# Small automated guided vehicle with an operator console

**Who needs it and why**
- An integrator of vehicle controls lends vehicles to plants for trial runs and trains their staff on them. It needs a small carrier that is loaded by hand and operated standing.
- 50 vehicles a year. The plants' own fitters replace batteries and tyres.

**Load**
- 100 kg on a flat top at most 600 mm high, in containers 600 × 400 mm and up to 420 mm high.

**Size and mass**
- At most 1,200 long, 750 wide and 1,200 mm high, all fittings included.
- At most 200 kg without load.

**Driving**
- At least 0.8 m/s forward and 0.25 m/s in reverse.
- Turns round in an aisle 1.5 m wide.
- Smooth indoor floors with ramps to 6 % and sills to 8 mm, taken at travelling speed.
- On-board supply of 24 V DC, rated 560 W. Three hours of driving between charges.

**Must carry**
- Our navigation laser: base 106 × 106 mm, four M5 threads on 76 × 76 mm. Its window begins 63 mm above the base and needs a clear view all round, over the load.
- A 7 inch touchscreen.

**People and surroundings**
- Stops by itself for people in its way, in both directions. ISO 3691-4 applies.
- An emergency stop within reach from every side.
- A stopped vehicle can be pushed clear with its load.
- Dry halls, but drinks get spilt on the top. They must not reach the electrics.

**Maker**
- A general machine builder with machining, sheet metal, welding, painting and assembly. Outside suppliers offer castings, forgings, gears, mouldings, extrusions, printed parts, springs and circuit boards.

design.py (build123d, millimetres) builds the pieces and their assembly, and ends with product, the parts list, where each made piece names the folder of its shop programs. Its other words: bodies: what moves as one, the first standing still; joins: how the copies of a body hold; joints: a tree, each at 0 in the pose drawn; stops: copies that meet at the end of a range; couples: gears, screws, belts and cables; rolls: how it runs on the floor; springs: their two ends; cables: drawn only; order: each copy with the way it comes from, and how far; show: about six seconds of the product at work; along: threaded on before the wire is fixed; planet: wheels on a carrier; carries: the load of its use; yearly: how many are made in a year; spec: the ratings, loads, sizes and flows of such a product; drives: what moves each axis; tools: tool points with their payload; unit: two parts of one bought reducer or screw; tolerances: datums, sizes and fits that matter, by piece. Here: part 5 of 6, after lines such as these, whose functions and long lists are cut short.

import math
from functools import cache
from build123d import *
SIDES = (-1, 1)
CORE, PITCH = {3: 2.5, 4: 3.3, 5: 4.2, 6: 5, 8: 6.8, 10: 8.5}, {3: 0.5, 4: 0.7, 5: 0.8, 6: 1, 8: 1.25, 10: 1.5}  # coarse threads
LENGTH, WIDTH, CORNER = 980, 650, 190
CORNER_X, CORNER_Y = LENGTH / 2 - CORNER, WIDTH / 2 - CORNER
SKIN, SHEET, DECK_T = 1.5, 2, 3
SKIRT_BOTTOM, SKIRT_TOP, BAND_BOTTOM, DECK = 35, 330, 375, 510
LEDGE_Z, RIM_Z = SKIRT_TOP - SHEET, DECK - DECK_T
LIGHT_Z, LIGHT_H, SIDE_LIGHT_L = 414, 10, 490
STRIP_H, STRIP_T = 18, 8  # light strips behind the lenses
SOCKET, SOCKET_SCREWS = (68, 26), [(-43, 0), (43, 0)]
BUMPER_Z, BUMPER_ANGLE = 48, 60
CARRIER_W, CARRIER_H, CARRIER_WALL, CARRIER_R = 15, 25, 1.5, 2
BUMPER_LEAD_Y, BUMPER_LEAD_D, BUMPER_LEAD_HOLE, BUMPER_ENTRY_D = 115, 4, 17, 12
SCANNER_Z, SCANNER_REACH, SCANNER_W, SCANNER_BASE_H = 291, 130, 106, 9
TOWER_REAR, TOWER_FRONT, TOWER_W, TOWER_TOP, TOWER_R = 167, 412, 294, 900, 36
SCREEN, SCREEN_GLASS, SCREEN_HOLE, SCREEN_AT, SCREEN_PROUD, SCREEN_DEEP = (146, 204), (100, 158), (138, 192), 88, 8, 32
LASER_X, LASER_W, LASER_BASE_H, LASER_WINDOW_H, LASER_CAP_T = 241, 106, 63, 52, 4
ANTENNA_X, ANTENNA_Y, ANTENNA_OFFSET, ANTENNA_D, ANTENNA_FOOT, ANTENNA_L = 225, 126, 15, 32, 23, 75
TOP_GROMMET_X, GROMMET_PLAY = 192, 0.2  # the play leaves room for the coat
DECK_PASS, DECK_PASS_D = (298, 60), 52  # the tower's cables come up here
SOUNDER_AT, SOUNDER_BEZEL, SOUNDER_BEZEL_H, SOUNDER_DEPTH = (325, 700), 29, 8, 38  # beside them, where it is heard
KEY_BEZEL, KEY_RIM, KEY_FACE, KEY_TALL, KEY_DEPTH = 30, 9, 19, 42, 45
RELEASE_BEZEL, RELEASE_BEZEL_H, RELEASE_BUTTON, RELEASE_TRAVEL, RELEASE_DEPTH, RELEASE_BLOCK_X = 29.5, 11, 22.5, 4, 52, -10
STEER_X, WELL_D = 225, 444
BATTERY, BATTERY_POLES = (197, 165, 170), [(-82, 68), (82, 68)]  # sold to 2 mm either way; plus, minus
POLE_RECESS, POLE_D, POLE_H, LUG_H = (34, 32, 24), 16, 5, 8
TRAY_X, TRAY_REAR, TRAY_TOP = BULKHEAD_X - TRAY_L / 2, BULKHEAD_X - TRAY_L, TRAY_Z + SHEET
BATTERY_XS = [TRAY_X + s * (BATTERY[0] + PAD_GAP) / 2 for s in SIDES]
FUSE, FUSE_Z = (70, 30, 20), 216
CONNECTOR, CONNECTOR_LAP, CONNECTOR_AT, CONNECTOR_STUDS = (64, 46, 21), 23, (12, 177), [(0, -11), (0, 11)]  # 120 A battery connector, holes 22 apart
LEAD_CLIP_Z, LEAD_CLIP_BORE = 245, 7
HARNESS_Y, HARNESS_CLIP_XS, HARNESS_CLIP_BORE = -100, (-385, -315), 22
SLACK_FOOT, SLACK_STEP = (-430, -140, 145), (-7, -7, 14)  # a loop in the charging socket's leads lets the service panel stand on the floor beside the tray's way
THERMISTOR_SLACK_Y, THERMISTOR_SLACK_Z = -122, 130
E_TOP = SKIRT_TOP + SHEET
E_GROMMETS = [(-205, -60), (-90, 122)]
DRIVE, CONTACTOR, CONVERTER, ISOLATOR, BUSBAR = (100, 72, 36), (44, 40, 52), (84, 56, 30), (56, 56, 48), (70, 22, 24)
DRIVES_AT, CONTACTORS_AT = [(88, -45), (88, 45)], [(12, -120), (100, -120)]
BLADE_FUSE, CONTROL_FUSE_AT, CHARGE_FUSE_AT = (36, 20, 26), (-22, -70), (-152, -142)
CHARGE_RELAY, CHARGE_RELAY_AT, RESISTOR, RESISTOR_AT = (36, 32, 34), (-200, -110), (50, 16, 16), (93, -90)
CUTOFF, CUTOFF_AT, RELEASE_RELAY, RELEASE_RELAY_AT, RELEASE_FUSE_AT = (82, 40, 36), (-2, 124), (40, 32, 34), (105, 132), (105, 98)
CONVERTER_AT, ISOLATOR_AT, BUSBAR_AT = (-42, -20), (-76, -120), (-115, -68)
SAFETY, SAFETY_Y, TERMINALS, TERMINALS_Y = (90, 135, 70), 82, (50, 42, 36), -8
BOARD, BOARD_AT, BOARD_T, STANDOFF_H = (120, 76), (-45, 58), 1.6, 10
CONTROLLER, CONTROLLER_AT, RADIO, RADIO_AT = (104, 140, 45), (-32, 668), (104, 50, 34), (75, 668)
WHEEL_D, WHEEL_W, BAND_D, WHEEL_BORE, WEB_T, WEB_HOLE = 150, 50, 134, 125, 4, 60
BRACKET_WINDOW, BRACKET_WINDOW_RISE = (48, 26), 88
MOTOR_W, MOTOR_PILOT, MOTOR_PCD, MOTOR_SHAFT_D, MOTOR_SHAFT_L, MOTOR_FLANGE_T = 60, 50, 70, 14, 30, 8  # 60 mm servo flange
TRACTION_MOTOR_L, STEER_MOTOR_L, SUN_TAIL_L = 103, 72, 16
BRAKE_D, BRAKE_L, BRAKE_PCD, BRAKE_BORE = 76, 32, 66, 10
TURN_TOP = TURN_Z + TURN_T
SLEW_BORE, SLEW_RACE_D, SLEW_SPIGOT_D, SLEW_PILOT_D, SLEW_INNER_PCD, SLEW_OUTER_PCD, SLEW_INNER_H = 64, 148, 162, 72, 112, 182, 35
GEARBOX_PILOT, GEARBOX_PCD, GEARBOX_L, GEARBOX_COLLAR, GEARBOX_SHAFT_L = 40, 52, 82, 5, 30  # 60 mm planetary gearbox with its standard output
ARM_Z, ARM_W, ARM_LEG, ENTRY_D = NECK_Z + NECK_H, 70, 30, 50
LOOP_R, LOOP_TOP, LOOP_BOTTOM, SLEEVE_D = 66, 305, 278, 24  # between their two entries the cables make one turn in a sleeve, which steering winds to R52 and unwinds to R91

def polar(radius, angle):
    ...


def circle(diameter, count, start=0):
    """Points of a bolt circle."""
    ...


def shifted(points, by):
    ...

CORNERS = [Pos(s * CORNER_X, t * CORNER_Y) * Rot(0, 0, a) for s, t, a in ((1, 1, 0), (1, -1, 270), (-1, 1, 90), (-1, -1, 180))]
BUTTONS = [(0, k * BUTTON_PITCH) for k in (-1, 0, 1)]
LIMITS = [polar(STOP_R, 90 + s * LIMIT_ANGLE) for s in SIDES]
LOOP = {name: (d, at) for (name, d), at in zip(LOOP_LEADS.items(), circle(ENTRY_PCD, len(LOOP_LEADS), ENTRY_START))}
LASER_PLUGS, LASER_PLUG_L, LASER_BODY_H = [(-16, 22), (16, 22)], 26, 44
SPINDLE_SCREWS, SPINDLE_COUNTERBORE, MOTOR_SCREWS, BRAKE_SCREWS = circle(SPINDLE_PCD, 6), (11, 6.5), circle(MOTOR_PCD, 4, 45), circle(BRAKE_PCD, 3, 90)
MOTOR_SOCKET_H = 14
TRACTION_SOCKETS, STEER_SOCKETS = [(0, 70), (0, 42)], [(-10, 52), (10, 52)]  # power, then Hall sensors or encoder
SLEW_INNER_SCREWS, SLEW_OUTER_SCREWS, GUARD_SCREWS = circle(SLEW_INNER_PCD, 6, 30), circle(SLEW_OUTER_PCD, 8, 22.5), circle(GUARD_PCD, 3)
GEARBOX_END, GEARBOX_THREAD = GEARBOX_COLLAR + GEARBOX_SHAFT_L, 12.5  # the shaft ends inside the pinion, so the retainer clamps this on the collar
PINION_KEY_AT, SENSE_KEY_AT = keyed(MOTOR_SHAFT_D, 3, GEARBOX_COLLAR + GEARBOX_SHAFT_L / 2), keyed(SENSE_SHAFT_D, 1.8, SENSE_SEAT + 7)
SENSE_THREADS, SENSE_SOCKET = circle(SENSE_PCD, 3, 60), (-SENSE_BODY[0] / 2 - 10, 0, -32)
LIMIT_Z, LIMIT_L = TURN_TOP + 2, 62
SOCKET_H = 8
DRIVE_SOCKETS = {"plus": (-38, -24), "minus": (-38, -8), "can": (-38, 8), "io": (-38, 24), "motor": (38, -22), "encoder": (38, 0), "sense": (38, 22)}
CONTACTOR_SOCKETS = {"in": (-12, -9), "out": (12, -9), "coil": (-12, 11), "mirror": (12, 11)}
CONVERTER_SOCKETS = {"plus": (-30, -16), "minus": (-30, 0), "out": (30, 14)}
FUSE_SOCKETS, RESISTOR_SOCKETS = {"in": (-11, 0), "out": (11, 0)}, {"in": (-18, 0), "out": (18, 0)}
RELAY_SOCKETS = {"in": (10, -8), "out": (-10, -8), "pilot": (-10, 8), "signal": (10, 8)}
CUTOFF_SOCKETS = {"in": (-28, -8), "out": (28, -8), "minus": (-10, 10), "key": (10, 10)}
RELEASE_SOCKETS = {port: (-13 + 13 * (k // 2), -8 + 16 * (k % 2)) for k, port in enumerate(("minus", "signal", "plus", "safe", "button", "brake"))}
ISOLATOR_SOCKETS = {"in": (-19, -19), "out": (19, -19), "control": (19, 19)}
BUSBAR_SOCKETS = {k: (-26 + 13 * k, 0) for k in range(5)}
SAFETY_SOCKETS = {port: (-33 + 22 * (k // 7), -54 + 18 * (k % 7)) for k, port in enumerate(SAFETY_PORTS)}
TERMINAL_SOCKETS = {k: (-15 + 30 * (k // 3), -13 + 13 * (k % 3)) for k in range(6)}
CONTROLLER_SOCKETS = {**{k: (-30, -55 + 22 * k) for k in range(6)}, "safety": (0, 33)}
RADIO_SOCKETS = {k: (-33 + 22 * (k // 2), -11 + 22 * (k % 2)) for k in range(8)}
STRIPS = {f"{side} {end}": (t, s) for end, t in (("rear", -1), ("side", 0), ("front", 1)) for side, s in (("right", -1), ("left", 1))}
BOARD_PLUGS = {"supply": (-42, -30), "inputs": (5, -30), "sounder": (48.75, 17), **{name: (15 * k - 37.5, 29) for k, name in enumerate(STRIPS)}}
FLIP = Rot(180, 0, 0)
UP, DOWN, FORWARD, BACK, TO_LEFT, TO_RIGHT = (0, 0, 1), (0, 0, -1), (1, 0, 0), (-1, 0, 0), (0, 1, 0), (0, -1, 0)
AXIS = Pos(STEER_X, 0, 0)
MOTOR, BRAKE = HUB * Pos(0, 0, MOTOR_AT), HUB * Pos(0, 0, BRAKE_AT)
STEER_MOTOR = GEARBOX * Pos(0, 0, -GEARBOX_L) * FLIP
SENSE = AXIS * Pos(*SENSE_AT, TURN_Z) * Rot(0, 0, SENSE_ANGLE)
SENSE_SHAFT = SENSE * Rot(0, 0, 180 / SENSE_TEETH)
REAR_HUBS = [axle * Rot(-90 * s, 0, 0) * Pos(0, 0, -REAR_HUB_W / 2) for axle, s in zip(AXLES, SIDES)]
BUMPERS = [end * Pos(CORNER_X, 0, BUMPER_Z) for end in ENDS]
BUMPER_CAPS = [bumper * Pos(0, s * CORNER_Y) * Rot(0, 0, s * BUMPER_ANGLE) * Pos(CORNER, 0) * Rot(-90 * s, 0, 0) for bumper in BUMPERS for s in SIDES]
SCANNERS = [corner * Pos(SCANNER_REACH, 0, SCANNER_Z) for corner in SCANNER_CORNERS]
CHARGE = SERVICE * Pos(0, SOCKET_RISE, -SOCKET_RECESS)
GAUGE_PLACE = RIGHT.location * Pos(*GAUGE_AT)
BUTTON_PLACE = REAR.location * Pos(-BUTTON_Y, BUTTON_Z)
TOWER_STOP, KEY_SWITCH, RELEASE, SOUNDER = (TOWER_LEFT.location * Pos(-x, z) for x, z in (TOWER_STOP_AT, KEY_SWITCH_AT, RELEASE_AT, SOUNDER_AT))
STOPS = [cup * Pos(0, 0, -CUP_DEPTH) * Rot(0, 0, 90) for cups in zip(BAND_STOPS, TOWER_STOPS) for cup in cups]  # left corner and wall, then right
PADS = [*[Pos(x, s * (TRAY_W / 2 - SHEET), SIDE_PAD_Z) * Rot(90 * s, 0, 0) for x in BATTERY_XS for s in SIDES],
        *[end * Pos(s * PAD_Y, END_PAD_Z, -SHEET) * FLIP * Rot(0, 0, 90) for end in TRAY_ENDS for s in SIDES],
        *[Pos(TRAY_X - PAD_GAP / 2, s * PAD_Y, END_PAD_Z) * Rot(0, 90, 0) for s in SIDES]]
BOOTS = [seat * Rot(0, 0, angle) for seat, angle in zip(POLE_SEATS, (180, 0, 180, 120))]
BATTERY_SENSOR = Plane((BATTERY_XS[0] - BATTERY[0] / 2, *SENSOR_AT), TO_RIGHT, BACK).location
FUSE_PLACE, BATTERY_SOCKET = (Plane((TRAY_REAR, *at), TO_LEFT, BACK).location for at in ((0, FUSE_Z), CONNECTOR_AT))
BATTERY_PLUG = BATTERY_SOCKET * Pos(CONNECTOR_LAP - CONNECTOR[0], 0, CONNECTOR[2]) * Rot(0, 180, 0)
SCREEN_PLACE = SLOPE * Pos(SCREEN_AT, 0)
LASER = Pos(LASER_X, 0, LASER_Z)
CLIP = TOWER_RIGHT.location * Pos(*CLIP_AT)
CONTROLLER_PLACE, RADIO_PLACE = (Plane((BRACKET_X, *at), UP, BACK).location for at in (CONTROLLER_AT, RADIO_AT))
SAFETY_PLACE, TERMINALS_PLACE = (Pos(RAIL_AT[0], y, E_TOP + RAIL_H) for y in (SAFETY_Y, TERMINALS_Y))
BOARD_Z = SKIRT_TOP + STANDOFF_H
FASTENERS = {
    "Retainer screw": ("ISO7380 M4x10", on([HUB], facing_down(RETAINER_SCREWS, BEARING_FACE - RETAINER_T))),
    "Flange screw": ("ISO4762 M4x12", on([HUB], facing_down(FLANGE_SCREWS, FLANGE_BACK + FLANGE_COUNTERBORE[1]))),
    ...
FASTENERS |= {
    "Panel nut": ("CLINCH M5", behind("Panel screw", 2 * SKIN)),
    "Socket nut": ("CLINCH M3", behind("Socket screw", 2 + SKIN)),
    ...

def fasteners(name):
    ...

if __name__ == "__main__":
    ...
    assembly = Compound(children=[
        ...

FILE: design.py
        *fasteners("Axle bolt"),  # Axle bolt
        *fasteners("Axle nut"),  # Axle nut
        *fasteners("Fork dowel"),  # Fork dowel
        *fasteners("Fork screw"),  # Fork screw
        *fasteners("Castor screw"),  # Castor screw
        *fasteners("Tray stop screw"),  # Tray stop screw
        *fasteners("Tray stud"),  # Tray stud
        *fasteners("Handle screw"),  # Handle screw
        *fasteners("Strap screw"),  # Strap screw
        *fasteners("Fuse screw"),  # Fuse screw
        *fasteners("Connector stud"),  # Connector stud
        *fasteners("Connector nut"),  # Connector nut
        *fasteners("Tray screw"),  # Tray screw
        *fasteners("Scanner screw"),  # Scanner screw
        *fasteners("Cradle screw"),  # Cradle screw
        *fasteners("Skirt screw"),  # Skirt screw
        *fasteners("Panel screw"),  # Panel screw
        *fasteners("Socket screw"),  # Socket screw
        *fasteners("Standoff"),  # Standoff
        *fasteners("Board screw"),  # Board screw
        *fasteners("Unit screw"),  # Unit screw
        *fasteners("Rail screw"),  # Rail screw
        *fasteners("Electrical plate screw"),  # Electrical plate screw
        *fasteners("Foot screw"),  # Foot screw
        *fasteners("Cover screw"),  # Cover screw
        *fasteners("Deck screw"),  # Deck screw
        *fasteners("Controller bracket screw"),  # Controller bracket screw
        *fasteners("Controller screw"),  # Controller screw
        *fasteners("Clamp screw"),  # Clamp screw
        *fasteners("Laser plate screw"),  # Laser plate screw
        *fasteners("Laser screw"),  # Laser screw
        *fasteners("Pedestal screw"),  # Pedestal screw
        *fasteners("Antenna nut"),  # Antenna nut
        *fasteners("Clip screw"),  # Clip screw
        *fasteners("Clip nut"),  # Clip nut
        *fasteners("Tower screw"),  # Tower screw
        *fasteners("Door frame screw"),  # Door frame screw
        *fasteners("Door screw"),  # Door screw
        *fasteners("Hinge screw"),  # Hinge screw
        *fasteners("Hatch screw"),  # Hatch screw
        *fasteners("Latch screw"),  # Latch screw
        *fasteners("Cup screw"),  # Cup screw
        *fasteners("Corner screw"),  # Corner screw
        *fasteners("Panel nut"),  # Panel nut
        *fasteners("Socket nut"),  # Socket nut
        *fasteners("Strap nut"),  # Strap nut
        *fasteners("Fuse nut"),  # Fuse nut
        *fasteners("Ledge nut"),  # Ledge nut
        *fasteners("Unit nut"),  # Unit nut
        *fasteners("Controller bracket nut"),  # Controller bracket nut
        *fasteners("Controller nut"),  # Controller nut
        *fasteners("Door frame nut"),  # Door frame nut
        *fasteners("Door nut"),  # Door nut
        *fasteners("Hinge nut"),  # Hinge nut
        *fasteners("Hatch nut"),  # Hatch nut
        *fasteners("Cover nut"),  # Cover nut
        *fasteners("Cup nut"),  # Cup nut
        *fasteners("Corner nut"),  # Corner nut
    ])


# ================================================================ cables
def spot(place, x=0, y=0, z=0):
    return tuple(round(v, 2) for v in (place * Pos(x, y, z)).position)


def way(place):
    return tuple(round(v, 4) for v in place.z_axis.direction)


def station(body, at, heading):
    return [body, [round(v, 2) for v in at], [round(v, 3) for v in heading]]


def lead(d, finish, *corners, body="frame"):
    """A cable along straight runs with round bends."""
    points = [Vector(corner) for corner in corners]
    runs = [(b - a).normalized() for a, b in zip(points, points[1:])]
    through = [(points[0], runs[0])]
    for corner, before, after in zip(points[1:], runs, runs[1:]):
        back = 3.3 * d * math.tan(math.radians(before.get_angle(after)) / 2)
        through += [(corner - before * back, before), (corner + after * back, after)][: 2 if back > 0.5 else 1]
    return {"d": d, "finish": finish, "through": [station(body, *point) for point in (*through, (points[-1], runs[-1]))]}


def level(point, z):
    return (point[0], point[1], z)


def down_to(socket, lane):
    return [level(socket, lane), socket]


def arch(start, end, lane):
    return [start, level(start, lane), *down_to(end, lane)]


def sockets(place, size, table):
    return {key: spot(place, *at, size[2] + SOCKET_H) for key, at in table.items()}


TRACTION_DRIVE, STEERING_DRIVE = (sockets(Pos(*at, E_TOP), DRIVE, DRIVE_SOCKETS) for at in DRIVES_AT)
K1, K2 = (sockets(Pos(*at, E_TOP), CONTACTOR, CONTACTOR_SOCKETS) for at in CONTACTORS_AT)
DCDC, R1 = sockets(Pos(*CONVERTER_AT, E_TOP), CONVERTER, CONVERTER_SOCKETS), sockets(Pos(*RESISTOR_AT, E_TOP), RESISTOR, RESISTOR_SOCKETS)
Q1, MINUS = sockets(Pos(*ISOLATOR_AT, E_TOP), ISOLATOR, ISOLATOR_SOCKETS), sockets(Pos(*BUSBAR_AT, E_TOP), BUSBAR, BUSBAR_SOCKETS)
F1 = {key: spot(FUSE_PLACE, FUSE[0] / 2, 7 * s, CONNECTOR[2] / 2) for key, s in zip(("in", "out"), SIDES)}
F2, F3, F4 = (sockets(Pos(*at, E_TOP), BLADE_FUSE, FUSE_SOCKETS) for at in (CONTROL_FUSE_AT, CHARGE_FUSE_AT, RELEASE_FUSE_AT))
K3 = sockets(Pos(*CHARGE_RELAY_AT, E_TOP), CHARGE_RELAY, RELAY_SOCKETS)
K4, Q2 = sockets(Pos(*RELEASE_RELAY_AT, E_TOP), RELEASE_RELAY, RELEASE_SOCKETS), sockets(Pos(*CUTOFF_AT, E_TOP), CUTOFF, CUTOFF_SOCKETS)
SAFE, X1 = sockets(SAFETY_PLACE, SAFETY, SAFETY_SOCKETS), sockets(TERMINALS_PLACE, TERMINALS, TERMINAL_SOCKETS)
CVC, LAN = sockets(CONTROLLER_PLACE, CONTROLLER, CONTROLLER_SOCKETS), sockets(RADIO_PLACE, RADIO, RADIO_SOCKETS)
LAMPS = {key: spot(Pos(*BOARD_AT, BOARD_Z + BOARD_T), *at) for key, at in BOARD_PLUGS.items()}
POLES = [spot(boot, z=LUG_H) for boot in BOOTS]
TRAY_LEADS, VEHICLE_LEADS = (
    [spot(half, CONNECTOR[0] / 2, y, z) for y, z in ((10, CONNECTOR[2] / 2), (-10, CONNECTOR[2] / 2), (0, pins))] for half, pins in ((BATTERY_SOCKET, 4), (BATTERY_PLUG, CONNECTOR[2] - 4)))  # plus, minus, thermistor
LEAD_Y, HARNESS_Z = BATTERY[1] / 2 + 2 + LEAD_CLIP_BORE / 2, LEDGE_Z - 2 - HARNESS_CLIP_BORE / 2
BLACK, RED, GREY, ORANGE, YELLOW, GREEN = (f"{colour} rubber" for colour in ("black", "red", "light grey", "orange", "yellow", "green"))
OVER_WHEEL = WHEEL_D / 2 + BRACKET_WINDOW_RISE
STRIP_Y = WIDTH / 2 - SKIN - STRIP_T


def rising(grommet_at, offset, low, socket, lane):
    """Up through a grommet of the electrical plate, and over to a socket."""
    at = shifted([offset], grommet_at)[0]
    return [level(at, low), level(at, lane), *down_to(socket, lane)]


def beside(point, y):
    return (point[0], y, point[2])


def hanging(start, x, y, z):
    """Sideways from a plug, then down and across to the foot of a slack loop."""
    return [beside(start, y), (start[0], y, z), (x, y, z)]


def harness(d, finish, start, in_clip, in_grommet, socket, lane, slack=None):
    """From the service opening, through the clips under the ledge, and up through the electrical plate; slack is the lead's place in the loop behind the panel."""
    y, z = HARNESS_Y + in_clip[0], HARNESS_Z + in_clip[1]
    if slack is None:
        to_clips = [beside(start, y), (start[0], y, z)]
    else:
        foot = [at + slack * step for at, step in zip(SLACK_FOOT, SLACK_STEP)]
        to_clips = [*hanging(start, *foot), level(foot, z), (foot[0], y, z)]
    return lead(d, finish, start, *to_clips, (HARNESS_CLIP_XS[1] + 30, y, z), *rising(E_GROMMETS[0], in_grommet, z, socket, lane))


def loop(out=0, up=0):
    """One turn clockwise round the steering axis, from the left, sinking to the floor of the dish."""
    turn = [(polar(LOOP_R + out, 90 - 90 * k), LOOP_TOP + up + (LOOP_BOTTOM - LOOP_TOP) * k / 4, polar(1, -90 * k)) for k in range(5)]
    return [station("frame" if k < 3 else "steering", (STEER_X + x, y, z), (*heading, 0)) for k, ((x, y), z, heading) in enumerate(turn)]


def to_steering(name, finish, above, *below):
    """Down through the upper entry, round the loop at half their spacing there, over the dish's throat, and through the lower entry."""
    d, (u, v) = LOOP[name]
    upper, lower = (STEER_X - u, -v), (STEER_X + u, v)
    cable = lead(d, finish, *above, level(upper, above[-1][2]), level(upper, ARM_Z - 10))
    cable["through"] += [*loop(-v / 2, u / 2), station("steering", (STEER_X + 26 + v / 2, 24, LOOP_BOTTOM + u / 2), (-0.3, -0.9, -0.3))]
    cable["through"] += lead(d, finish, level(lower, TURN_TOP + 20), level(lower, below[0][2]), *below, body="steering")["through"]
    return cable


def over(socket, lane):
    return [socket, level(socket, lane)]


def to_tower(d, finish, socket, lane, offset, end):
    """From a socket of the electrical plate, up through the deck to a socket that faces the door."""
    at = shifted([offset], DECK_PASS)[0]
    return lead(d, finish, socket, level(socket, lane), level(at, lane), level(at, DECK + 35), (at[0] - 5, end[1], end[2] - 40), (at[0] - 5, *end[1:]), end)


def from_wall(socket, lane, offset, end):
    """From a socket of the electrical plate, up through the deck to a switch in the tower's left wall."""
    at = shifted([offset], DECK_PASS)[0]
    return lead(4, GREY, socket, level(socket, lane), level(at, lane), level(at, DECK + 35), (end[0], at[1], end[2] - 60), beside(end, at[1]), end)


def to_strip(plug, end, side):
    """From the lamp board to the back of a light strip; the leads to the corners run along the band."""
    x = end * (CORNER_X - 4) if end else plug[0]
    along = [(plug[0], side * (STRIP_Y - 35), LIGHT_Z), (x, side * (STRIP_Y - 35), LIGHT_Z)] if end else []
    return lead(4, GREY, plug, level(plug, LIGHT_Z), *along, (x, side * STRIP_Y, LIGHT_Z))


def from_top(offset, x, end):
    """Down through the tower's top, to a socket that faces the door."""
    return [(TOP_GROMMET_X + offset[0], offset[1], TOWER_TOP - 70), (x, end[1], end[2] + 50), (x, *end[1:]), end]


def laser_lead(side, end):
    plug = spot(LASER, -LASER_W / 2 - LASER_PLUG_L, side * LASER_PLUGS[1][0], LASER_PLUGS[1][1])
    top = (TOP_GROMMET_X - 3, side * 3.5)
    return lead(5, GREY, plug, (plug[0] - 75, *plug[1:]), (*top, TOWER_TOP + 14), *from_top((-3, side * 3.5), 230, end))


def antenna_lead(side, *inside):
    foot = (ANTENNA_X, side * (ANTENNA_Y - 10), TOWER_TOP + 4)
    top = (TOP_GROMMET_X + 4, side * 3)
    return lead(3, BLACK, foot, (foot[0], side * 95, foot[2]), (top[0] + 4, side * 45, TOWER_TOP + 14), (*top, TOWER_TOP + 14), (*top, TOWER_TOP - 30), *inside)


CLIP_EYE = spot(CLIP, 16, 0, -SKIN - 8)
STEER_PLUGS = [spot(STEER_MOTOR, x, -(MOTOR_W + MOTOR_SOCKET_H) / 2 - 1, z - 11) for x, z in STEER_SOCKETS]
TRACTION_PLUG, HALL_PLUG = (spot(MOTOR, x, -MOTOR_W / 2 - MOTOR_SOCKET_H, z) for x, z in TRACTION_SOCKETS)
BRAKE_PLUG, BRAKE_LEAD = (spot(BRAKE * Rot(0, 0, -45), 0, -reach, 14) for reach in (BRAKE_D / 2, BRAKE_D))
ENCODER_PLUG, SENSE_PLUG = spot(BRAKE, 0, -20, BRAKE_L + 10), spot(SENSE, *SENSE_SOCKET)
KEY_PLUG, RELEASE_PLUG = spot(KEY_SWITCH, z=-KEY_DEPTH), spot(RELEASE, RELEASE_BLOCK_X, 0, -RELEASE_DEPTH)
SCREEN_PLUG, TOWER_STOP_PLUG, BAND_STOP_PLUG = spot(SCREEN_PLACE, z=-SCREEN_DEEP - 6), spot(STOPS[1], 5, 0, -47), spot(STOPS[0], 5, 0, -47)
CHARGE_POLES = [spot(CHARGE, SOCKET[0] / 2, y, z) for y, z in ((-7, -10), (0, -10), (7, -10), (0, -18))]  # plus, minus, pilot, thermistor
SENSOR_PLUG = spot(BATTERY_SENSOR, 0, 10, 2.5)

# Supply rails
#   Battery rail, 24 V, 45 Ah, 60 A: two 12 V batteries > main fuse on the tray > 120 A connector > isolator > contactors K1 and K2 in series > both servo drives > busbar > battery minus.
#     10 mm2 wire. All peaks together, 86 A, last 3 s at most. K1 closes first; 22 ohms across K2 charge the drives with 1.1 A, and K2 follows.
#   Charging, 12 A (0.27 C): charge socket > relay K3 > 20 A fuse > the isolator's input, and the busbar. 2.5 mm2 wire. The charger's pilot contacts work K3, so the open socket is dead.
#     The charger reads the batteries' thermistor through the socket. While it is plugged in, K3's second contact bars travel at the safety controller.
#   Control feed, 10 A: isolator > control fuse > cutoff Q2 > converter and battery gauge > busbar. The isolator is for service; the key on the tower works Q2, and so switches the vehicle on and off.
#     Q2 opens after 90 s under 23 V, with a fifth of the charge left. K1 and K2 then drop, and 1.5 mA flow.
#   Release feed, 3 A: isolator > release fuse > release button > coil of relay K4 > busbar. It lies ahead of key and cutoff, and a charger at the socket feeds it too.
#   Control rail, 24 V, 8 A, of which 4.5 are used: converter > fused terminal block > safety controller, lamp board, vehicle controller.
#   The safety controller passes it on to the scanners, the brake and the drives' logic; the vehicle controller to laser, touchscreen and radio switch.
#   Control and motor cables have several cores, and carry their own return. Their plugs and lugs are left out
# Loads and sensors
#   Traction motor (21 A, 63 A peak) and its Hall sensors: servo drive 1, which so holds the wheel before the brake opens. Steering motor (6 A, 18 A peak) and both limit switches: servo drive 2.
#   Traction encoder, angle encoder and the steering motor's encoder: safety controller, which passes all three on to the drives. It picks the scanners' fields by speed, direction and angle,
#     and stops the vehicle if the two steering angles differ by 2 degrees. It allows 0.94 m/s forward and 0.3 m/s in reverse, and keeps the last field for 1 s after the brake has dropped.
#   Brake (0.8 A): a tested output of the safety controller that breaks both leads, through the rest contacts of K4; the coil has a varistor and no diode.
#     While the release button is held, K4 puts both leads on the release feed, and its third contact bars travel. Let go, the brake closes.
#   Six light strips, each with a channel for green and one for red (1.8 A in all), and the sounder: lamp board, from 13 outputs of the vehicle controller.
#   All four stop buttons, both safety edges, both scanners and the three buttons: safety controller. It has an output for each contactor, and reads each one's mirror contact.
#     A stop ramps the drives down at 0.2 g forward and 0.12 g in reverse, then sets torque-off and drops contactors and brake; a fault or a ramp that lags drops them at once.
#   Vehicle controller: CAN to both drives, Ethernet to the radio switch, and a link to the safety controller for buttons, warning fields and the parking brake.
#     Laser, touchscreen and both antennas go to controller and switch.
CABLES = [
    lead(6, RED, POLES[1], POLES[2]),
    lead(6, RED, POLES[0], (F1["in"][0], *POLES[0][1:]), beside(F1["in"], POLES[0][1]), F1["in"]),
    lead(6, RED, F1["out"], beside(F1["out"], 66), beside(TRAY_LEADS[0], 66), TRAY_LEADS[0]),
    lead(6, BLACK, POLES[3], spot(BOOTS[3], 23, 0, LUG_H), (BATTERY_XS[1] + 30, LEAD_Y, LEAD_CLIP_Z), *[(TRAY_REAR - 23, LEAD_Y, z) for z in (LEAD_CLIP_Z, TRAY_LEADS[1][2])], TRAY_LEADS[1]),
    lead(2, GREY, SENSOR_PLUG, level(SENSOR_PLUG, CONNECTOR_AT[1]), beside(TRAY_LEADS[2], 62), TRAY_LEADS[2]),
    lead(2, GREY, VEHICLE_LEADS[2], *hanging(VEHICLE_LEADS[2], CHARGE_POLES[3][0], THERMISTOR_SLACK_Y, THERMISTOR_SLACK_Z), beside(CHARGE_POLES[3], THERMISTOR_SLACK_Y), CHARGE_POLES[3]),
    harness(6, RED, VEHICLE_LEADS[0], (-4, -5), (6, -6), Q1["in"], 412),
    harness(6, BLACK, VEHICLE_LEADS[1], (4, -5), (5, 5), MINUS[0], 392),
    harness(4, RED, CHARGE_POLES[0], (-5, 3), (-4, -9), K3["out"], 396, slack=-1),
    harness(4, BLACK, CHARGE_POLES[1], (0, 5), (-3, 8), MINUS[1], 400, slack=0),
    harness(3, GREY, CHARGE_POLES[2], (5, 3), (-9, -2), K3["pilot"], 388, slack=1),
    lead(4, RED, *arch(K3["in"], F3["out"], 400)),
    lead(4, RED, *arch(F3["in"], Q1["in"], 406)),
    lead(4, YELLOW, *arch(K3["signal"], SAFE["plug"], 432)),
    lead(6, RED, *arch(Q1["out"], K1["in"], 415)),
    lead(6, RED, *arch(K1["out"], K2["in"], 415)),
    *[lead(3, RED, *arch(K2[pole], R1[pole], 404)) for pole in ("in", "out")],
    lead(6, RED, *arch(K2["out"], TRACTION_DRIVE["plus"], 416)),
    lead(6, RED, *arch(K2["out"], STEERING_DRIVE["plus"], 426)),
    lead(6, BLACK, *arch(MINUS[4], TRACTION_DRIVE["minus"], 400)),
    lead(6, BLACK, *arch(MINUS[3], STEERING_DRIVE["minus"], 408)),
    lead(5, RED, *arch(Q1["control"], F2["in"], 418)),
    lead(4, RED, *arch(F2["out"], Q2["in"], 396)),
    lead(4, RED, *arch(Q2["out"], DCDC["plus"], 403)),
    lead(3, BLACK, *arch(MINUS[2], Q2["minus"], 392)),
    from_wall(Q2["key"], 444, (-7, 8), KEY_PLUG),
    lead(3, RED, *arch(Q1["control"], F4["in"], 422)),
    lead(3, RED, *arch(F4["out"], K4["plus"], 388)),
    lead(3, BLACK, *arch(MINUS[1], K4["minus"], 408)),
    from_wall(K4["button"], 439, (9, 5), RELEASE_PLUG),
    from_wall(LAMPS["sounder"], 433, (8, -9), spot(SOUNDER, z=-SOUNDER_DEPTH)),
    lead(4, GREY, *arch(SAFE["brake"], K4["safe"], 448)),
    lead(4, BLACK, *arch(MINUS[2], DCDC["minus"], 388)),
    lead(5, GREY, *arch(DCDC["out"], X1[3], 424)),
    lead(4, GREY, *arch(X1[2], SAFE["supply"], 434)),
    lead(4, GREY, *arch(X1[4], LAMPS["supply"], 402)),
    *[lead(4, YELLOW, *arch(SAFE[f"{name} {pin}"], contactor[pin], lane)) for name, contactor in (("K1", K1), ("K2", K2)) for pin, lane in (("coil", 436), ("mirror", 441))],
    lead(4, YELLOW, *arch(SAFE["traction drive"], TRACTION_DRIVE["io"], 446)),
    lead(4, YELLOW, *arch(SAFE["steering drive"], STEERING_DRIVE["io"], 436)),
    lead(4, YELLOW, *arch(SAFE["release"], K4["signal"], 466)),
    lead(5, GREEN, *arch(SAFE["speed out"], TRACTION_DRIVE["encoder"], 462)),
    lead(5, GREEN, *arch(SAFE["angle out"], STEERING_DRIVE["sense"], 462)),
    lead(5, GREEN, *arch(SAFE["turn out"], STEERING_DRIVE["encoder"], 456)),
    lead(4, GREEN, *arch(TRACTION_DRIVE["can"], STEERING_DRIVE["can"], 394)),
    to_steering("traction", ORANGE, over(TRACTION_DRIVE["motor"], 440), (STEER_X - 12, 75, OVER_WHEEL), *down_to(TRACTION_PLUG, OVER_WHEEL)),
    to_steering("halls", GREEN, over(TRACTION_DRIVE["sense"], 418), (STEER_X - 19, 66, OVER_WHEEL + 4), *down_to(HALL_PLUG, OVER_WHEEL + 4)),
    to_steering("traction encoder", GREEN, over(SAFE["speed"], 436), (STEER_X + 10, 150, OVER_WHEEL + 6), *down_to(ENCODER_PLUG, OVER_WHEEL + 6)),
    to_steering("brake", GREY, over(K4["brake"], 412), (STEER_X + 2, 80, OVER_WHEEL + 8), BRAKE_LEAD, BRAKE_PLUG),
    to_steering("steering", ORANGE, over(STEERING_DRIVE["motor"], 424), *down_to(STEER_PLUGS[0], OVER_WHEEL)),
    to_steering("steering encoder", GREEN, over(SAFE["turn"], 432), *down_to(STEER_PLUGS[1], OVER_WHEEL + 8)),
    to_steering("angle", GREEN, over(SAFE["angle"], 442), SENSE_PLUG),
    {"d": SLEEVE_D, "finish": BLACK, "through": loop()},  # braided wrap-round sleeve
    *[lead(4, BLACK, spot(AXIS, x, y, LIMIT_Z + LIMIT_L), spot(AXIS, x, y, LIMIT_Z + LIMIT_L + 15), *arch(spot(AXIS, x / 3, y, LEDGE_Z - 10), STEERING_DRIVE["sense"], lane)) for (x, y), lane in zip(LIMITS, (402, 396))],
    *[lead(5, YELLOW, spot(scanner, -66, 0, 20), spot(scanner, -125, 0, 20), *rising(E_GROMMETS[1], offset, SCANNER_Z + 20, SAFE[k], lane))
      for scanner, offset, k, lane in zip(SCANNERS, ((8, 2), (-2, -8)), ("front scanner", "rear scanner"), (438, 444))],
    *[lead(BUMPER_LEAD_D, BLACK, spot(bumper, CORNER + CARRIER_W, BUMPER_LEAD_Y), spot(bumper, CORNER - 18, BUMPER_LEAD_Y), spot(bumper, CORNER - 18, BUMPER_LEAD_Y, 317 - BUMPER_Z), *rising(E_GROMMETS[1], offset, 317, SAFE[k], lane))
      for bumper, offset, k, lane in zip(BUMPERS, ((1, 9), (-8, 2)), ("front edge", "rear edge"), (450, 456))],
    *[lead(2, colour, spot(GAUGE_PLACE, x, 0, -14), spot(GAUGE_PLACE, x, 0, -29), level(spot(GAUGE_PLACE, x, 0, -29), 290), (x - 285, -150, 290), *rising(E_GROMMETS[0], (x / 4 + 12, 0), 290, socket, 384))
      for colour, x, socket in ((RED, -5, DCDC["plus"]), (BLACK, 5, MINUS[2]))],
    *[to_strip(LAMPS[name], end, side) for name, (end, side) in STRIPS.items()],
    *[lead(3, BLACK, spot(BUTTON_PLACE, *at, SKIN - 22), spot(BUTTON_PLACE, *at, -70), level(spot(BUTTON_PLACE, z=-140), lane), *down_to(SAFE[k], lane))
      for at, k, lane in zip(BUTTONS, ("reset", "start", "pause"), (440, 446, 452))],
    lead(4, YELLOW, BAND_STOP_PLUG, spot(STOPS[0], 5, 0, -80), (-310, 150, 450), *down_to(SAFE["band stop"], 450)),
    lead(4, YELLOW, TOWER_STOP_PLUG, spot(STOPS[1], 5, 0, -86), (TOWER_STOP_PLUG[0], 27, 620), (DECK_PASS[0] - 9, DECK_PASS[1], DECK + 30), (DECK_PASS[0] - 9, DECK_PASS[1], 457), *down_to(SAFE["tower stop"], 457)),
    lead(4, YELLOW, spot(STOPS[2], 5, 0, -47), spot(STOPS[2], 5, 0, -80), (-310, -150, 450), *down_to(SAFE["right band stop"], 450)),
    lead(4, YELLOW, spot(STOPS[3], 5, 0, -47), spot(STOPS[3], 5, 0, -86), (255, 20, 640), (DECK_PASS[0] - 8, DECK_PASS[1] - 9, DECK + 30), (DECK_PASS[0] - 8, DECK_PASS[1] - 9, 459), *down_to(SAFE["right tower stop"], 459)),
    to_tower(6, GREY, X1[1], 451, (0, -8), CVC[3]),
    to_tower(5, GREEN, TRACTION_DRIVE["can"], 455, (7, -2), CVC[4]),
    to_tower(7, GREY, LAMPS["inputs"], 455, (1, 8), CVC[5]),
    to_tower(5, YELLOW, SAFE["link"], 458, (-2, 0), CVC["safety"]),
    lead(5, GREEN, CVC[2], (270, *CVC[2][1:]), (270, *LAN[0][1:]), LAN[0]),
    lead(5, GREY, SCREEN_PLUG, spot(SCREEN_PLACE, z=-SCREEN_DEEP - 50), (285, *LAN[6][1:]), LAN[6]),
    lead(4, RED, CVC[1], (240, *CVC[1][1:]), (240, *LAN[1][1:]), LAN[1]),
    lead(4, RED, beside(SCREEN_PLUG, -10), spot(SCREEN_PLACE, 0, -10, -SCREEN_DEEP - 50), (290, *CVC[1][1:]), CVC[1]),
    laser_lead(-1, CVC[0]),
    laser_lead(1, LAN[4]),
    antenna_lead(-1, level(CLIP_EYE, CLIP_EYE[2] + 25), level(CLIP_EYE, CLIP_EYE[2] - 40), (215, *LAN[2][1:]), LAN[2]),
    antenna_lead(1, (215, *LAN[7][1:]), LAN[7]),
]


# ================================================================ product
def each(name, count=None):
    return [f"{name}-{k + 1}" for k in range(count or len(FASTENERS[name][1]))]


def one(*names):
    return [f"{name}-1" for name in names]


def made(material, finish, *names):
    return {name: {"folder": name.lower().replace(" ", "_"), "material": material, "finish": finish} for name in names}


def bought(name, finish, grams, material="steel", **more):
    return {"bought": name, "finish": finish, "grams": grams, "material": material, **more}


def threads(size, points, start, end, male=False, pitch=None):
    return [{"male": male, "d": size, "pitch": pitch or PITCH[size], "from": [*p, start], "to": [*p, end]} for p in points]


def put(names, heading=UP, travel=60):
    return {"put": [names] if isinstance(names, str) else names, "from": list(heading), "travel": travel}


def thread_in(names, *moves):
    """A step whose way in has corners; the moves run from the place outward."""
    return {"put": [names] if isinstance(names, str) else names, "path": [list(move) for move in moves]}


def fit(name, which=slice(None), travel=None):
    """The steps for a kind of fastener, one for each way that its copies come from."""
    standard, places = FASTENERS[name]
    named = list(zip(each(name), map(way, places)))[which]
    length = int(standard.rpartition("x")[2]) if "x" in standard else 20
    return [put([copy for copy, other in named if other == heading], heading, travel or length + 3) for heading in dict.fromkeys(other for _, other in named)]


def group(name, *steps):
    return {"group": name, "steps": list(steps)}


def first(*names):
    return {"put": list(names)}


def pairs(kind, these, those):
    these, those = ([names] if isinstance(names, str) else names for names in (these, those))
    return [[these[k % len(these)], those[k % len(those)], kind] for k in range(max(len(these), len(those)))]


def hinge(name, base, moves, place, heading=None, **more):
    return {"name": name, "type": "hinge", "on": base, "moves": moves, "at": list(spot(place)), "axis": list(heading or way(place)), **more}


def slide(name, place, heading, travel):
    return {"name": name, "type": "slide", "on": "frame", "moves": name, "at": list(spot(place)), "axis": list(heading), "range": [0, travel]}


WHITE, FRAME_GREY, ZINC, STEEL = "#eeeef2 paint", "dark grey paint", "zinc steel", "steel"
S235, DC01 = "mild steel S235", "steel DC01"
TRACTION_MOTOR = "brushless servo motor 60 mm, 24 V 400 W, 1.27 N m, 3000 rpm, with Hall sensors, hollow shaft end 8 H7 and rear shaft"
STEERING_MOTOR = "brushless servo motor 60 mm, 24 V 100 W, 0.32 N m, 3000 rpm, with Hall sensors and encoder"
STEERING_GEARBOX = "planetary gearbox 60 mm, 50:1, 40 N m, keyed shaft 14 x 30"
SLEWING_RING = "slewing ring bearing 220 x 64, sealed, 108 outer teeth of module 2"
HUB_BALL_BEARING = "thin section bearing 80 x 100 x 10, radial, clearance C3, 15 kN"
# The brake pulls 670 N at the tyre. Forward that gives 0.25 g loaded, and needs a friction of 0.5. In reverse the wheel unloads and slides, at 0.18 g on such a floor: 26 mm from 0.3 m/s.
SPRING_BRAKE = "spring-applied brake 2 N m, 24 V, bore 10, 76 x 32, with varistor"
KEY_UNIT, RELEASE_UNIT = "panel key switch 22 mm, 2 positions, maintained, 1 NO", "industrial push button 22 mm, momentary, flush, 1 NO"
SOUNDER_UNIT = "sealed panel buzzer 22 mm, 24 V 0.5 W, 85 dB"
DRIVE_WHEEL = "bolt-on drive wheel 150 x 50, polyurethane cast on steel, bore 125, 6 holes on 112, 400 kg"
CASTOR = "swivel castor, top plate 60 x 60, nylon wheel 50 x 20, 70 high, 80 kg"
MOTOR_ENCODER = "hollow shaft safety encoder 40 mm, bore 8, sine and cosine, 1024 lines, 5 V"
ANGLE_ENCODER = "multi-turn absolute safety encoder 58 mm, clamping flange, keyed shaft 10 x 20, SSI, 24 V"
REAR_WHEEL = "polyurethane wheel 125 x 50, bore 20, ball-bearing, cast iron, 500 kg"
SCANNER = "safety laser scanner 275 degrees, 24 V 4 W"
NAVIGATOR = "navigation laser scanner 360 degrees with its motor, 24 V 10 W"
EMERGENCY_STOP = "emergency stop button 22 mm, 40 mm head, twist release, 2 NC"
CAM_LOCK, FLUSH_LATCH = "cam lock 19 x 18 with wing, cam 42, quarter turn with detents", "flush cam latch 100 x 60, cam 46, with fold-out ring, quarter turn with detents"
HATCH_TORQUE_HINGE, DOOR_TORQUE_HINGE = "torque hinge 60 x 44, 4.5 N m, with a stop at 90 degrees", "torque hinge 40 x 40, 0.5 N m, with a stop at 90 degrees"
ORIGIN = [(0, 0)]
FIRST_PLANETS, SECOND_PLANETS = range(1, 4), range(4, 7)


def carrier_steps(planets):
    """Each planet takes its needle bearing, and is pinned to the carrier between two washers."""
    return [step for k in planets for step in (
        group(f"planet {k}", first(f"Planet pin-{k}"), put(f"Thrust washer-{2 * k}", TO_RIGHT, 30),
              group(f"planet gear {k}", first(f"Planet-{k}"), put(f"Needle bearing-{k}", TO_LEFT, 15)), put(f"@planet gear {k}", TO_RIGHT, 30), put(f"Thrust washer-{2 * k - 1}", TO_RIGHT, 15)),
        put(f"@planet {k}", TO_LEFT, 30))]


def stop_button_steps(k, cup):
    outward, inward = way(STOPS[k - 1]), way(STOPS[k - 1] * FLIP)
    return [group(f"stop {k}", first(cup), put([f"Emergency stop body-{k}", f"Emergency stop head-{k}"], outward), *[put(f"Emergency stop {part}-{k}", inward, 20) for part in ("ring", "contacts")]),
            put(f"@stop {k}", outward, 90)]


def from_below(copy):
    """Up through the tower's base, to its left wall."""
    return thread_in(copy, (0, -60, 0), (0, 0, -260))


def switch_steps(name, *front):
    return [put(one(*front), TO_LEFT, 25), *map(from_below, one(f"{name} nut", f"{name} contacts"))]

def strut_steps(k):
    """The plunger is pushed up against its spring until the guide screw goes in."""
    return [put(f"Strut bush-{2 * k}", DOWN, 150), put(f"Strut bush-{2 * k - 1}", DOWN, 90), put(f"Castor spring-{k}", DOWN, 220),
            group(f"plunger {k}", first(f"Castor foot-{k}"), put(f"Castor plunger-{k}", travel=20)), put(f"@plunger {k}", DOWN, 160)]


DIAGONALS = [way(corner * Rot(0, 0, 45) * Rot(0, 90, 0)) for corner in CORNERS]
# Clinch nuts and studs are pressed into the flat sheets, before welding and coating; here they follow their sheet
ORDER = [
    first("Floor plate-1"), put(each("Side beam", 2)), put("Bulkhead-1", travel=220), put(one("Left wheel box", "Right wheel box") + each("Battery bearer", 2), travel=220), put(each("Battery runner", 2), travel=160),
    group("bridge", first("Bridge-1"), put("Ring seat-1", DOWN), put(each("Castor post", 2), DOWN)), put("@bridge", travel=220),
    put(each("Front post", 2) + each("Rear post", 2)), put(each("Post cap", 4)),
    put(each("Wear strip", 2), BACK, 480), put("Tray stop-1"), *fit("Tray stop screw"),
    put("Stop pin-1", DOWN), *fit("Stop pin screw"), put("Cable dish-1"), *fit("Dish screw"), *strut_steps(1), *strut_steps(2), *fit("Guide screw"),
    *[step for k in (1, 2) for step in (
        group(f"limit {k}", first(f"Limit switch-{k}"), put(f"Limit switch nut-{k}", DOWN, 45)), put(f"@limit {k}", DOWN, 260), put(f"Limit switch nut-{k + 2}", travel=25))],
    group("drive unit",
          first("Ring gear-1"),
          group("wheel", first("Wheel rim-1"), put(["Hub bearing outer ring-1", "Hub bearing inner ring-1"], TO_RIGHT, 20), put("Bearing spacer-1", TO_LEFT, 40),
                put(["Hub bearing outer ring-2", "Hub bearing inner ring-2"], TO_LEFT, 30), put("Shaft seal-1", TO_LEFT, 20)),
          put("@wheel", TO_RIGHT), put("Bearing retainer-1", TO_RIGHT, 20), *fit("Retainer screw"),
          group("first stage", first("Planet carrier-1"), put("Second sun-1", TO_RIGHT, 20), put("Thrust button-1", TO_LEFT, 10), *carrier_steps(FIRST_PLANETS)), put("@first stage", TO_RIGHT),
          group("second stage", first("Wheel flange-1"), put(one("Sun bearing outer ring", "Sun bearing inner ring"), TO_LEFT, 15), *carrier_steps(SECOND_PLANETS)), put("@second stage", TO_RIGHT),
          *fit("Flange dowel"), *fit("Flange screw"), *fit("Grease screw"), put(one("Drive wheel centre", "Tyre"), TO_RIGHT, 70), *fit("Wheel screw"),
          put("Wheel bracket-1", TO_LEFT), *fit("Ring screw"), put("Tyre shield-1"), *fit("Shield screw"),
          group("traction motor", first(*one("Traction motor stator", "Traction motor rotor")), put("First sun-1", TO_RIGHT, 25), put("Brake key-1", FORWARD, 20)),
          put("@traction motor", TO_LEFT, 70), *fit("Traction motor screw", travel=120),
          put(one("Brake body", "Brake disc"), TO_LEFT), put(one("Motor encoder case", "Motor encoder hub"), TO_LEFT, 20), *fit("Brake screw"),
          *fit("Bracket dowel"), put("Turning plate-1"), *fit("Bracket screw"),
          group("steering drive", first(*one("Steering gearbox case", "Steering gearbox input", "Steering gearbox output")),
                group("steering motor", first(*one("Steering motor stator", "Steering motor rotor")), put("Steering key-1", TO_RIGHT, 40)),
                put("@steering motor", DOWN), *fit("Steering motor screw", travel=85), put("Pinion key-1", TO_RIGHT, 20)),
          put("@steering drive", DOWN), *fit("Gearbox screw"), put("Steering pinion-1"), put("Pinion retainer-1"), *fit("Pinion screw"),
          put(one("Angle encoder case", "Angle encoder shaft"), DOWN), put("Encoder key-1", way(SENSE_SHAFT * SENSE_KEY_AT), 20), *fit("Encoder screw"), put("Encoder pinion-1"), *fit("Set screw"),
          put(one("Slewing inner ring", "Slewing outer ring")), *fit("Inner ring screw"), put("Cable guard-1"), *fit("Guard screw"), put("Cable entry-2", travel=50)),
    put("@drive unit", DOWN, 260),
    *[thread_in(copy, (0, 0, -70), (math.copysign(10, x), 0, 0), (0, 0, -200)) for copy, (x, _) in zip(each("Outer ring screw"), SLEW_OUTER_SCREWS)],
    *[step for k, hub in enumerate(REAR_HUBS, 1) for step in (
        group(f"rear wheel {k}", first(f"Rear wheel bearings-{k}", f"Rear wheel centre-{k}", f"Rear wheel tread-{k}"), put(f"Axle sleeve-{k}", way(hub), 70),
              group(f"fork {k}", first(f"Fork plate-{k}"), put([f"Fork cheek-{2 * k - 1}", f"Fork cheek-{2 * k}"], DOWN), *fit("Fork dowel", slice(2 * k - 2, 2 * k))), put(f"@fork {k}", travel=110),
              *fit("Axle bolt", slice(k - 1, k)), *fit("Axle nut", slice(k - 1, k))),
        put(f"@rear wheel {k}", DOWN, 120))],
    *fit("Fork screw"), *[put([f"Castor {part}-{k}" for part in ("plate", "fork", "wheel")], DOWN, 80) for k in (1, 2)], *fit("Castor screw"),
    group("skirt", first("Ledge-1"), *fit("Ledge nut"), put("Left skirt-1", DOWN), put("Right skirt-1", DOWN), put(each("Skirt tab", 4), DOWN), put("Bumper carrier-1", FORWARD), put("Bumper carrier-2", BACK),
          *fit("Panel nut"), put("Bumper entry-1", BACK, 10), put("Bumper entry-2", FORWARD, 10), put("Safety edge-1", FORWARD), put("Safety edge-2", BACK), *[put(cap, way(place), 10) for cap, place in zip(each("Bumper cap", 4), BUMPER_CAPS)],
          put("Battery gauge-1", TO_RIGHT, 20), put(each("Harness clip", 2), DOWN)),
    put("@skirt", travel=320), *fit("Skirt screw"),
    *[step for k, heading in enumerate(DIAGONALS[::3], 1) for step in (
        group(f"scanner {k}", first(f"Scanner cradle-{k}"), put([f"Scanner base-{k}", f"Scanner hood-{k}"]), *fit("Scanner screw", slice(4 * k - 4, 4 * k))),
        put(f"@scanner {k}", heading, 140))],
    *fit("Cradle screw"),
    group("battery", first("Battery tray-1"), put(each("Tray stud"), travel=15), put(each("Connector stud"), FORWARD, 35), *fit("Strap nut"), *fit("Fuse nut"),
          put("Tray handle-1", BACK), put("Tray handle-2", FORWARD), *fit("Handle screw"), put("Main fuse-1", BACK), *fit("Fuse screw"),
          *[put(pad, way(place), 20) for pad, place in zip(each("Battery pad", 8), PADS)],
          put("Battery-1", travel=180), put(each("Battery pad", 10)[8:], FORWARD, 20), put("Battery-2", travel=180),
          put(each("Pole boot", 4), travel=30), put(each("Lead clip", 2), TO_LEFT, 20), put("Battery sensor-1", BACK, 20),
          group("strap", first("Battery strap-1"), put("Strap pad-1", DOWN)), put("@strap"), *fit("Strap screw"),
          put(one("Battery socket", "Battery plug"), BACK), *fit("Connector nut")),
    thread_in("@battery", (-205, 0, 0), (0, 0, 4.5), (-330, 0, 0)), *fit("Tray screw"),
    group("electrics", first("Electrical plate-1"), *fit("Unit nut"), put(each("Standoff", 4), DOWN, 15), put(each("Plate grommet", 2), travel=10),
          put(each("Servo drive", 2) + each("Contactor", 2) + one("Converter", "Control fuse", "Charge fuse", "Charge relay", "Precharge resistor", "Isolator", "Busbar", "Device rail", "Lamp board")),
          put(one("Battery cutoff", "Release relay", "Release fuse")),
          *fit("Unit screw"), *fit("Rail screw"), *fit("Board screw"), put(one("Safety controller", "Terminal block"), travel=20)),
    put("@electrics"), *fit("Electrical plate screw"),
    group("deck frame", first("Deck frame-1"), put(each("Cross tube", 2), DOWN), put(each("Lifting plate", 4), DOWN), put(each("Deck post", 4), DOWN), put(each("Post foot", 4), DOWN),
          put(each("Side rib", 2), DOWN), put("Hinge rib-1", DOWN), put("Gutter-1", DOWN), put(each("Outrigger", 4), DOWN),
          put("Neck-1", TO_LEFT, 220), put("Neck-2", TO_RIGHT, 220), put("Cable arm-1", DOWN), put("Band floor-1", DOWN), put("Band seal-1", DOWN), put("Cable entry-1", travel=12)),
    put("@deck frame", travel=160), *fit("Foot screw"),
    group("band", first("Left band-1"), put("Right band-1", TO_RIGHT), put("Front rim-1"), put("Rear rim-1"),
          put(each("Side light strip", 2) + each("Corner light strip", 4), DOWN), put("Side lens-1", TO_RIGHT, 10), put("Side lens-2", TO_LEFT, 10),
          *[put(lens, heading, 80) for lens, heading in zip(each("Front lens", 2) + each("Rear lens", 2), DIAGONALS)],
          put(each("Hole plug", 4)[:2], TO_RIGHT, 15), put(each("Hole plug", 4)[2:], TO_LEFT, 15),
          *fit("Cover nut"), put("Cover plate-1", FORWARD), put("Cover plate-2", BACK), *fit("Cover screw")),
    put("@band", travel=150), *fit("Deck screw", slice(4)),
    put("Button plate-1", BACK), put(each("Push button", 3), BACK, 30), thread_in(each("Push button nut", 3), (70, 0, 0), (0, 0, 150)),
    *stop_button_steps(1, "Corner cup-1"), *stop_button_steps(3, "Corner cup-2"), *fit("Corner screw"), *[thread_in(nut, [80 * v for v in way(place)], (0, 0, 150)) for nut, place in zip(each("Corner nut"), FASTENERS["Corner nut"][1])],
    group("hatch", first("Hatch-1"), *fit("Hatch nut"), put(one("Latch cup", "Latch handle", "Latch ring"), travel=30), *fit("Latch screw"), put("Latch cam-1", DOWN, 20)),
    thread_in("@hatch", (13, 0, 0), (0, 0, 80)),
    group("console", first("Front plate-1"), *fit("Hinge nut"), *fit("Controller bracket nut"), put("Controller bracket-1"), *fit("Controller nut"), put("Plate grommet-3", travel=10),
          *fit("Controller bracket screw"), put(one("Vehicle controller", "Radio switch"), BACK), *fit("Controller screw"),
          group("tower", first("Tower base-1"), put("Tower shell-1"), *fit("Cup nut"), put("Tower back-1", BACK), *fit("Door frame nut"), put("Door stop-1", travel=350), put("Tower cap-1"),
                put("Top grommet-1", travel=10), put(each("Antenna", 2), travel=15), *[thread_in(f"Antenna nut-{k}", (0, 0, -20), (0, -30 * s, 0), (0, 0, -420)) for k, s in enumerate(SIDES, 1)],
                group("laser", first("Laser pedestal-1"), put(each("Laser spacer", 3)), put("Laser plate-1"), *fit("Laser plate screw"),
                      put(one("Laser base", "Laser motor housing", "Laser head", "Laser window", "Laser cap")), *fit("Laser screw")),
                put("@laser"), *fit("Pedestal screw"),
                put(one("Touchscreen case", "Touchscreen glass"), way(SCREEN_PLACE), 50), put(each("Screen clamp", 2), way(SCREEN_PLACE * FLIP), 40), *fit("Clamp screw"),
                *fit("Clip screw"), *[thread_in(copy, (0, 45, 0), (-120, 0, 0)) for copy in one("Cable clip", "Clip nut")],
                *stop_button_steps(2, "Stop cup-1"), *stop_button_steps(4, "Stop cup-2"), *fit("Cup screw"), *switch_steps("Key switch", "Key switch head", "Key"), *switch_steps("Release", "Release barrel", "Release button"),
                put("Sounder-1", TO_LEFT, 45), from_below("Sounder nut-1"),
                group("door", first("Door-1"), *fit("Door nut"), put(one("Lock barrel", "Lock plug"), BACK, 30), put("Lock nut-1", FORWARD, 30),
                      *[put([f"Door hinge base-{k}", f"Door hinge leaf-{k}"], BACK) for k in (1, 2)], *fit("Door screw")),
                put("@door", BACK), *fit("Door frame screw"), thread_in("Lock cam-1", (40, 0, 0), (0, 40, 0), (0, 0, -250))),
          put("@tower", travel=260), *fit("Tower screw")),
    put("@console"), *fit("Deck screw", slice(4, 8)),
    *[put([f"Hatch hinge base-{k}", f"Hatch hinge leaf-{k}"]) for k in (1, 2)], *fit("Hatch screw"), *fit("Hinge screw"),
    group("service panel", first("Service panel-1"), put("Socket bracket-1", FORWARD), *fit("Socket nut"), put("Charge socket-1", BACK, 45), *fit("Socket screw"), put("Socket frame-1", BACK, 20)),
    put("@service panel", BACK), *fit("Panel screw"),
]

CLINCHED = {
    "Panel nut": ["Left skirt-1"] * 2 + ["Right skirt-1"] * 2, "Cover nut": ["Right band-1"] * 2 + ["Left band-1"] * 6, "Cup nut": "Tower shell-1",
    "Socket nut": "Socket bracket-1", "Ledge nut": "Ledge-1", "Unit nut": "Electrical plate-1", "Standoff": "Electrical plate-1",
    **dict.fromkeys(("Tray stud", "Connector stud", "Strap nut", "Fuse nut"), "Battery tray-1"),
    "Controller bracket nut": "Front plate-1", "Hinge nut": "Front plate-1", "Controller nut": "Controller bracket-1", "Door frame nut": "Tower back-1", "Door nut": "Door-1", "Hatch nut": "Hatch-1"}

product = {
    "name": "Steer-drive automated guided vehicle",
    "yearly": 50,
    "pieces": {
        **made(S235, FRAME_GREY, "Floor plate", "Side beam", "Bulkhead", "Bridge", "Left wheel box", "Right wheel box", "Battery bearer", "Front post", "Rear post", "Post cap",
               "Ring seat", "Battery runner", "Castor post"),
        **made(S235, "nickel", "Castor plunger", "Castor foot"),
        **made("spring steel", ZINC, "Castor spring"),
        **made(S235, WHITE, "Post foot", "Deck post", "Cross tube", "Lifting plate", "Deck frame", "Side rib", "Hinge rib", "Outrigger", "Skirt tab", "Bumper carrier", "Door stop", "Tower base"),
        **made(DC01, WHITE, "Neck", "Left skirt", "Right skirt", "Ledge", "Service panel", "Socket bracket", "Left band", "Right band", "Front rim", "Rear rim", "Cover plate", "Front plate",
               "Tower shell", "Tower cap", "Tower back", "Door", "Scanner cradle", "Cable arm", "Band floor", "Gutter"),
        **made(DC01, "black paint", "Button plate"),
        **made("aluminium 6061-T6", WHITE, "Hatch"),
        **made(S235, ZINC, "Fork plate", "Fork cheek", "Turning plate", "Bearing retainer", "Pinion retainer"),
        **made("galvanised steel DX51D", ZINC, "Battery tray", "Battery strap", "Electrical plate", "Controller bracket", "Screen clamp", "Tyre shield"),
        **made("steel C45", "blackened steel", "Wheel rim", "Bearing spacer", "Stop pin", "Axle sleeve", "Encoder pinion"),
        **made("alloy steel 42CrMo4", STEEL, "Ring gear", "Wheel flange", "Planet carrier", "Steering pinion"),
        **made("case-hardening steel 16MnCr5", STEEL, "First sun", "Second sun", "Planet", "Planet pin"),
        **made("aluminium 6061-T6", "anodised aluminium", "Wheel bracket"),
        **made("aluminium 6061-T6", "black paint", "Laser pedestal", "Laser plate"),
        **made("acetal (POM)", "black plastic", "Cable guard", "Thrust button"),
        **made("PA12", "black plastic", "Bumper cap", "Tray stop", "Socket frame"),
        **made("PETG", "black plastic", "Cable dish"),
        **made("PA12", "yellow plastic", "Stop cup", "Corner cup"),
        **made("acrylic", "#4a2438 plastic", "Side lens"),
        "Front lens": {"folder": "corner_lens", "material": "acrylic", "finish": "#19e6b4 plastic"},
        "Rear lens": {"folder": "corner_lens", "material": "acrylic", "finish": "#4a2438 plastic"},
        **made("FR4", "green", "Lamp board"),
        "Tyre": bought(DRIVE_WHEEL, "#d9731a rubber", 214, "polyurethane"),
        "Drive wheel centre": bought(DRIVE_WHEEL, "grey paint", 1190),
        "Hub bearing inner ring": bought(HUB_BALL_BEARING, "ground steel", 63, "bearing steel"),
        "Hub bearing outer ring": bought(HUB_BALL_BEARING, "ground steel", 89, "bearing steel"),
        "Sun bearing inner ring": {"bought": "BEARING 688"},
        "Sun bearing outer ring": {"bought": "BEARING 688"},
        "Needle bearing": bought("drawn cup needle bearing HK0810, 8 x 12 x 10", "bright steel", 3, "bearing steel"),
        "Thrust washer": bought("hardened thrust washer 8 x 15 x 0.5", "bright steel", 0.5, "bearing steel"),
        "Shaft seal": bought("rotary shaft seal 90 x 110 x 12, type A, nbr", "black rubber", 83, "rubber"),
        "Traction motor stator": bought(TRACTION_MOTOR, "black paint", 1350, threads=threads(4, BRAKE_SCREWS, TRACTION_MOTOR_L, TRACTION_MOTOR_L - 8)),
        "Traction motor rotor": bought(TRACTION_MOTOR, STEEL, 380),
        **{name: bought("parallel key DIN6885 A 3 x 3 x 12, steel C45", STEEL, 0.8) for name in ("Brake key", "Encoder key")},
        "Brake body": bought(SPRING_BRAKE, ZINC, 650),
        "Brake disc": bought(SPRING_BRAKE, "black linings", 55),
        "Motor encoder case": bought(MOTOR_ENCODER, "aluminium", 60, "aluminium"),
        "Motor encoder hub": bought(MOTOR_ENCODER, STEEL, 10),
        "Slewing inner ring": bought(SLEWING_RING, "blackened steel", 3400, "bearing steel", threads=threads(4, GUARD_SCREWS, SLEW_INNER_H, SLEW_INNER_H - 10)),
        "Slewing outer ring": bought(SLEWING_RING, "blackened steel", 4500, "bearing steel"),
        "Steering gearbox case": bought(STEERING_GEARBOX, "aluminium", 850, threads=threads(5, circle(GEARBOX_PCD, 4, 45), 0, -12) + threads(5, MOTOR_SCREWS, -GEARBOX_L, 12 - GEARBOX_L)),
        "Steering gearbox input": bought(STEERING_GEARBOX, STEEL, 80),
        "Steering gearbox output": bought(STEERING_GEARBOX, STEEL, 170, threads=threads(5, ORIGIN, GEARBOX_END, GEARBOX_END - GEARBOX_THREAD)),
        "Steering key": bought("parallel key DIN6885 A 5 x 5 x 18, steel C45", STEEL, 3),
        "Pinion key": bought("parallel key DIN6885 A 5 x 5 x 25, steel C45", STEEL, 4.5),
        "Steering motor stator": bought(STEERING_MOTOR, "black paint", 600),
        "Steering motor rotor": bought(STEERING_MOTOR, STEEL, 200),
        "Angle encoder case": bought(ANGLE_ENCODER, "aluminium", 340, "aluminium", threads=threads(4, SENSE_THREADS, 0, -8)),
        "Angle encoder shaft": bought(ANGLE_ENCODER, STEEL, 30),
        "Limit switch": bought("inductive proximity sensor M12 x 1, 4 mm, 24 V", "nickel", 25, "brass", threads=threads(12, ORIGIN, 0, LIMIT_L - 8, True, 1)),
        "Limit switch nut": bought("sensor lock nut M12 x 1", "nickel", 4, "brass", threads=threads(12, ORIGIN, 0, 4, pitch=1)),
        "Rear wheel centre": bought(REAR_WHEEL, "grey paint", 1325, "cast iron"),
        "Rear wheel tread": bought(REAR_WHEEL, "#d9731a rubber", 217, "polyurethane"),
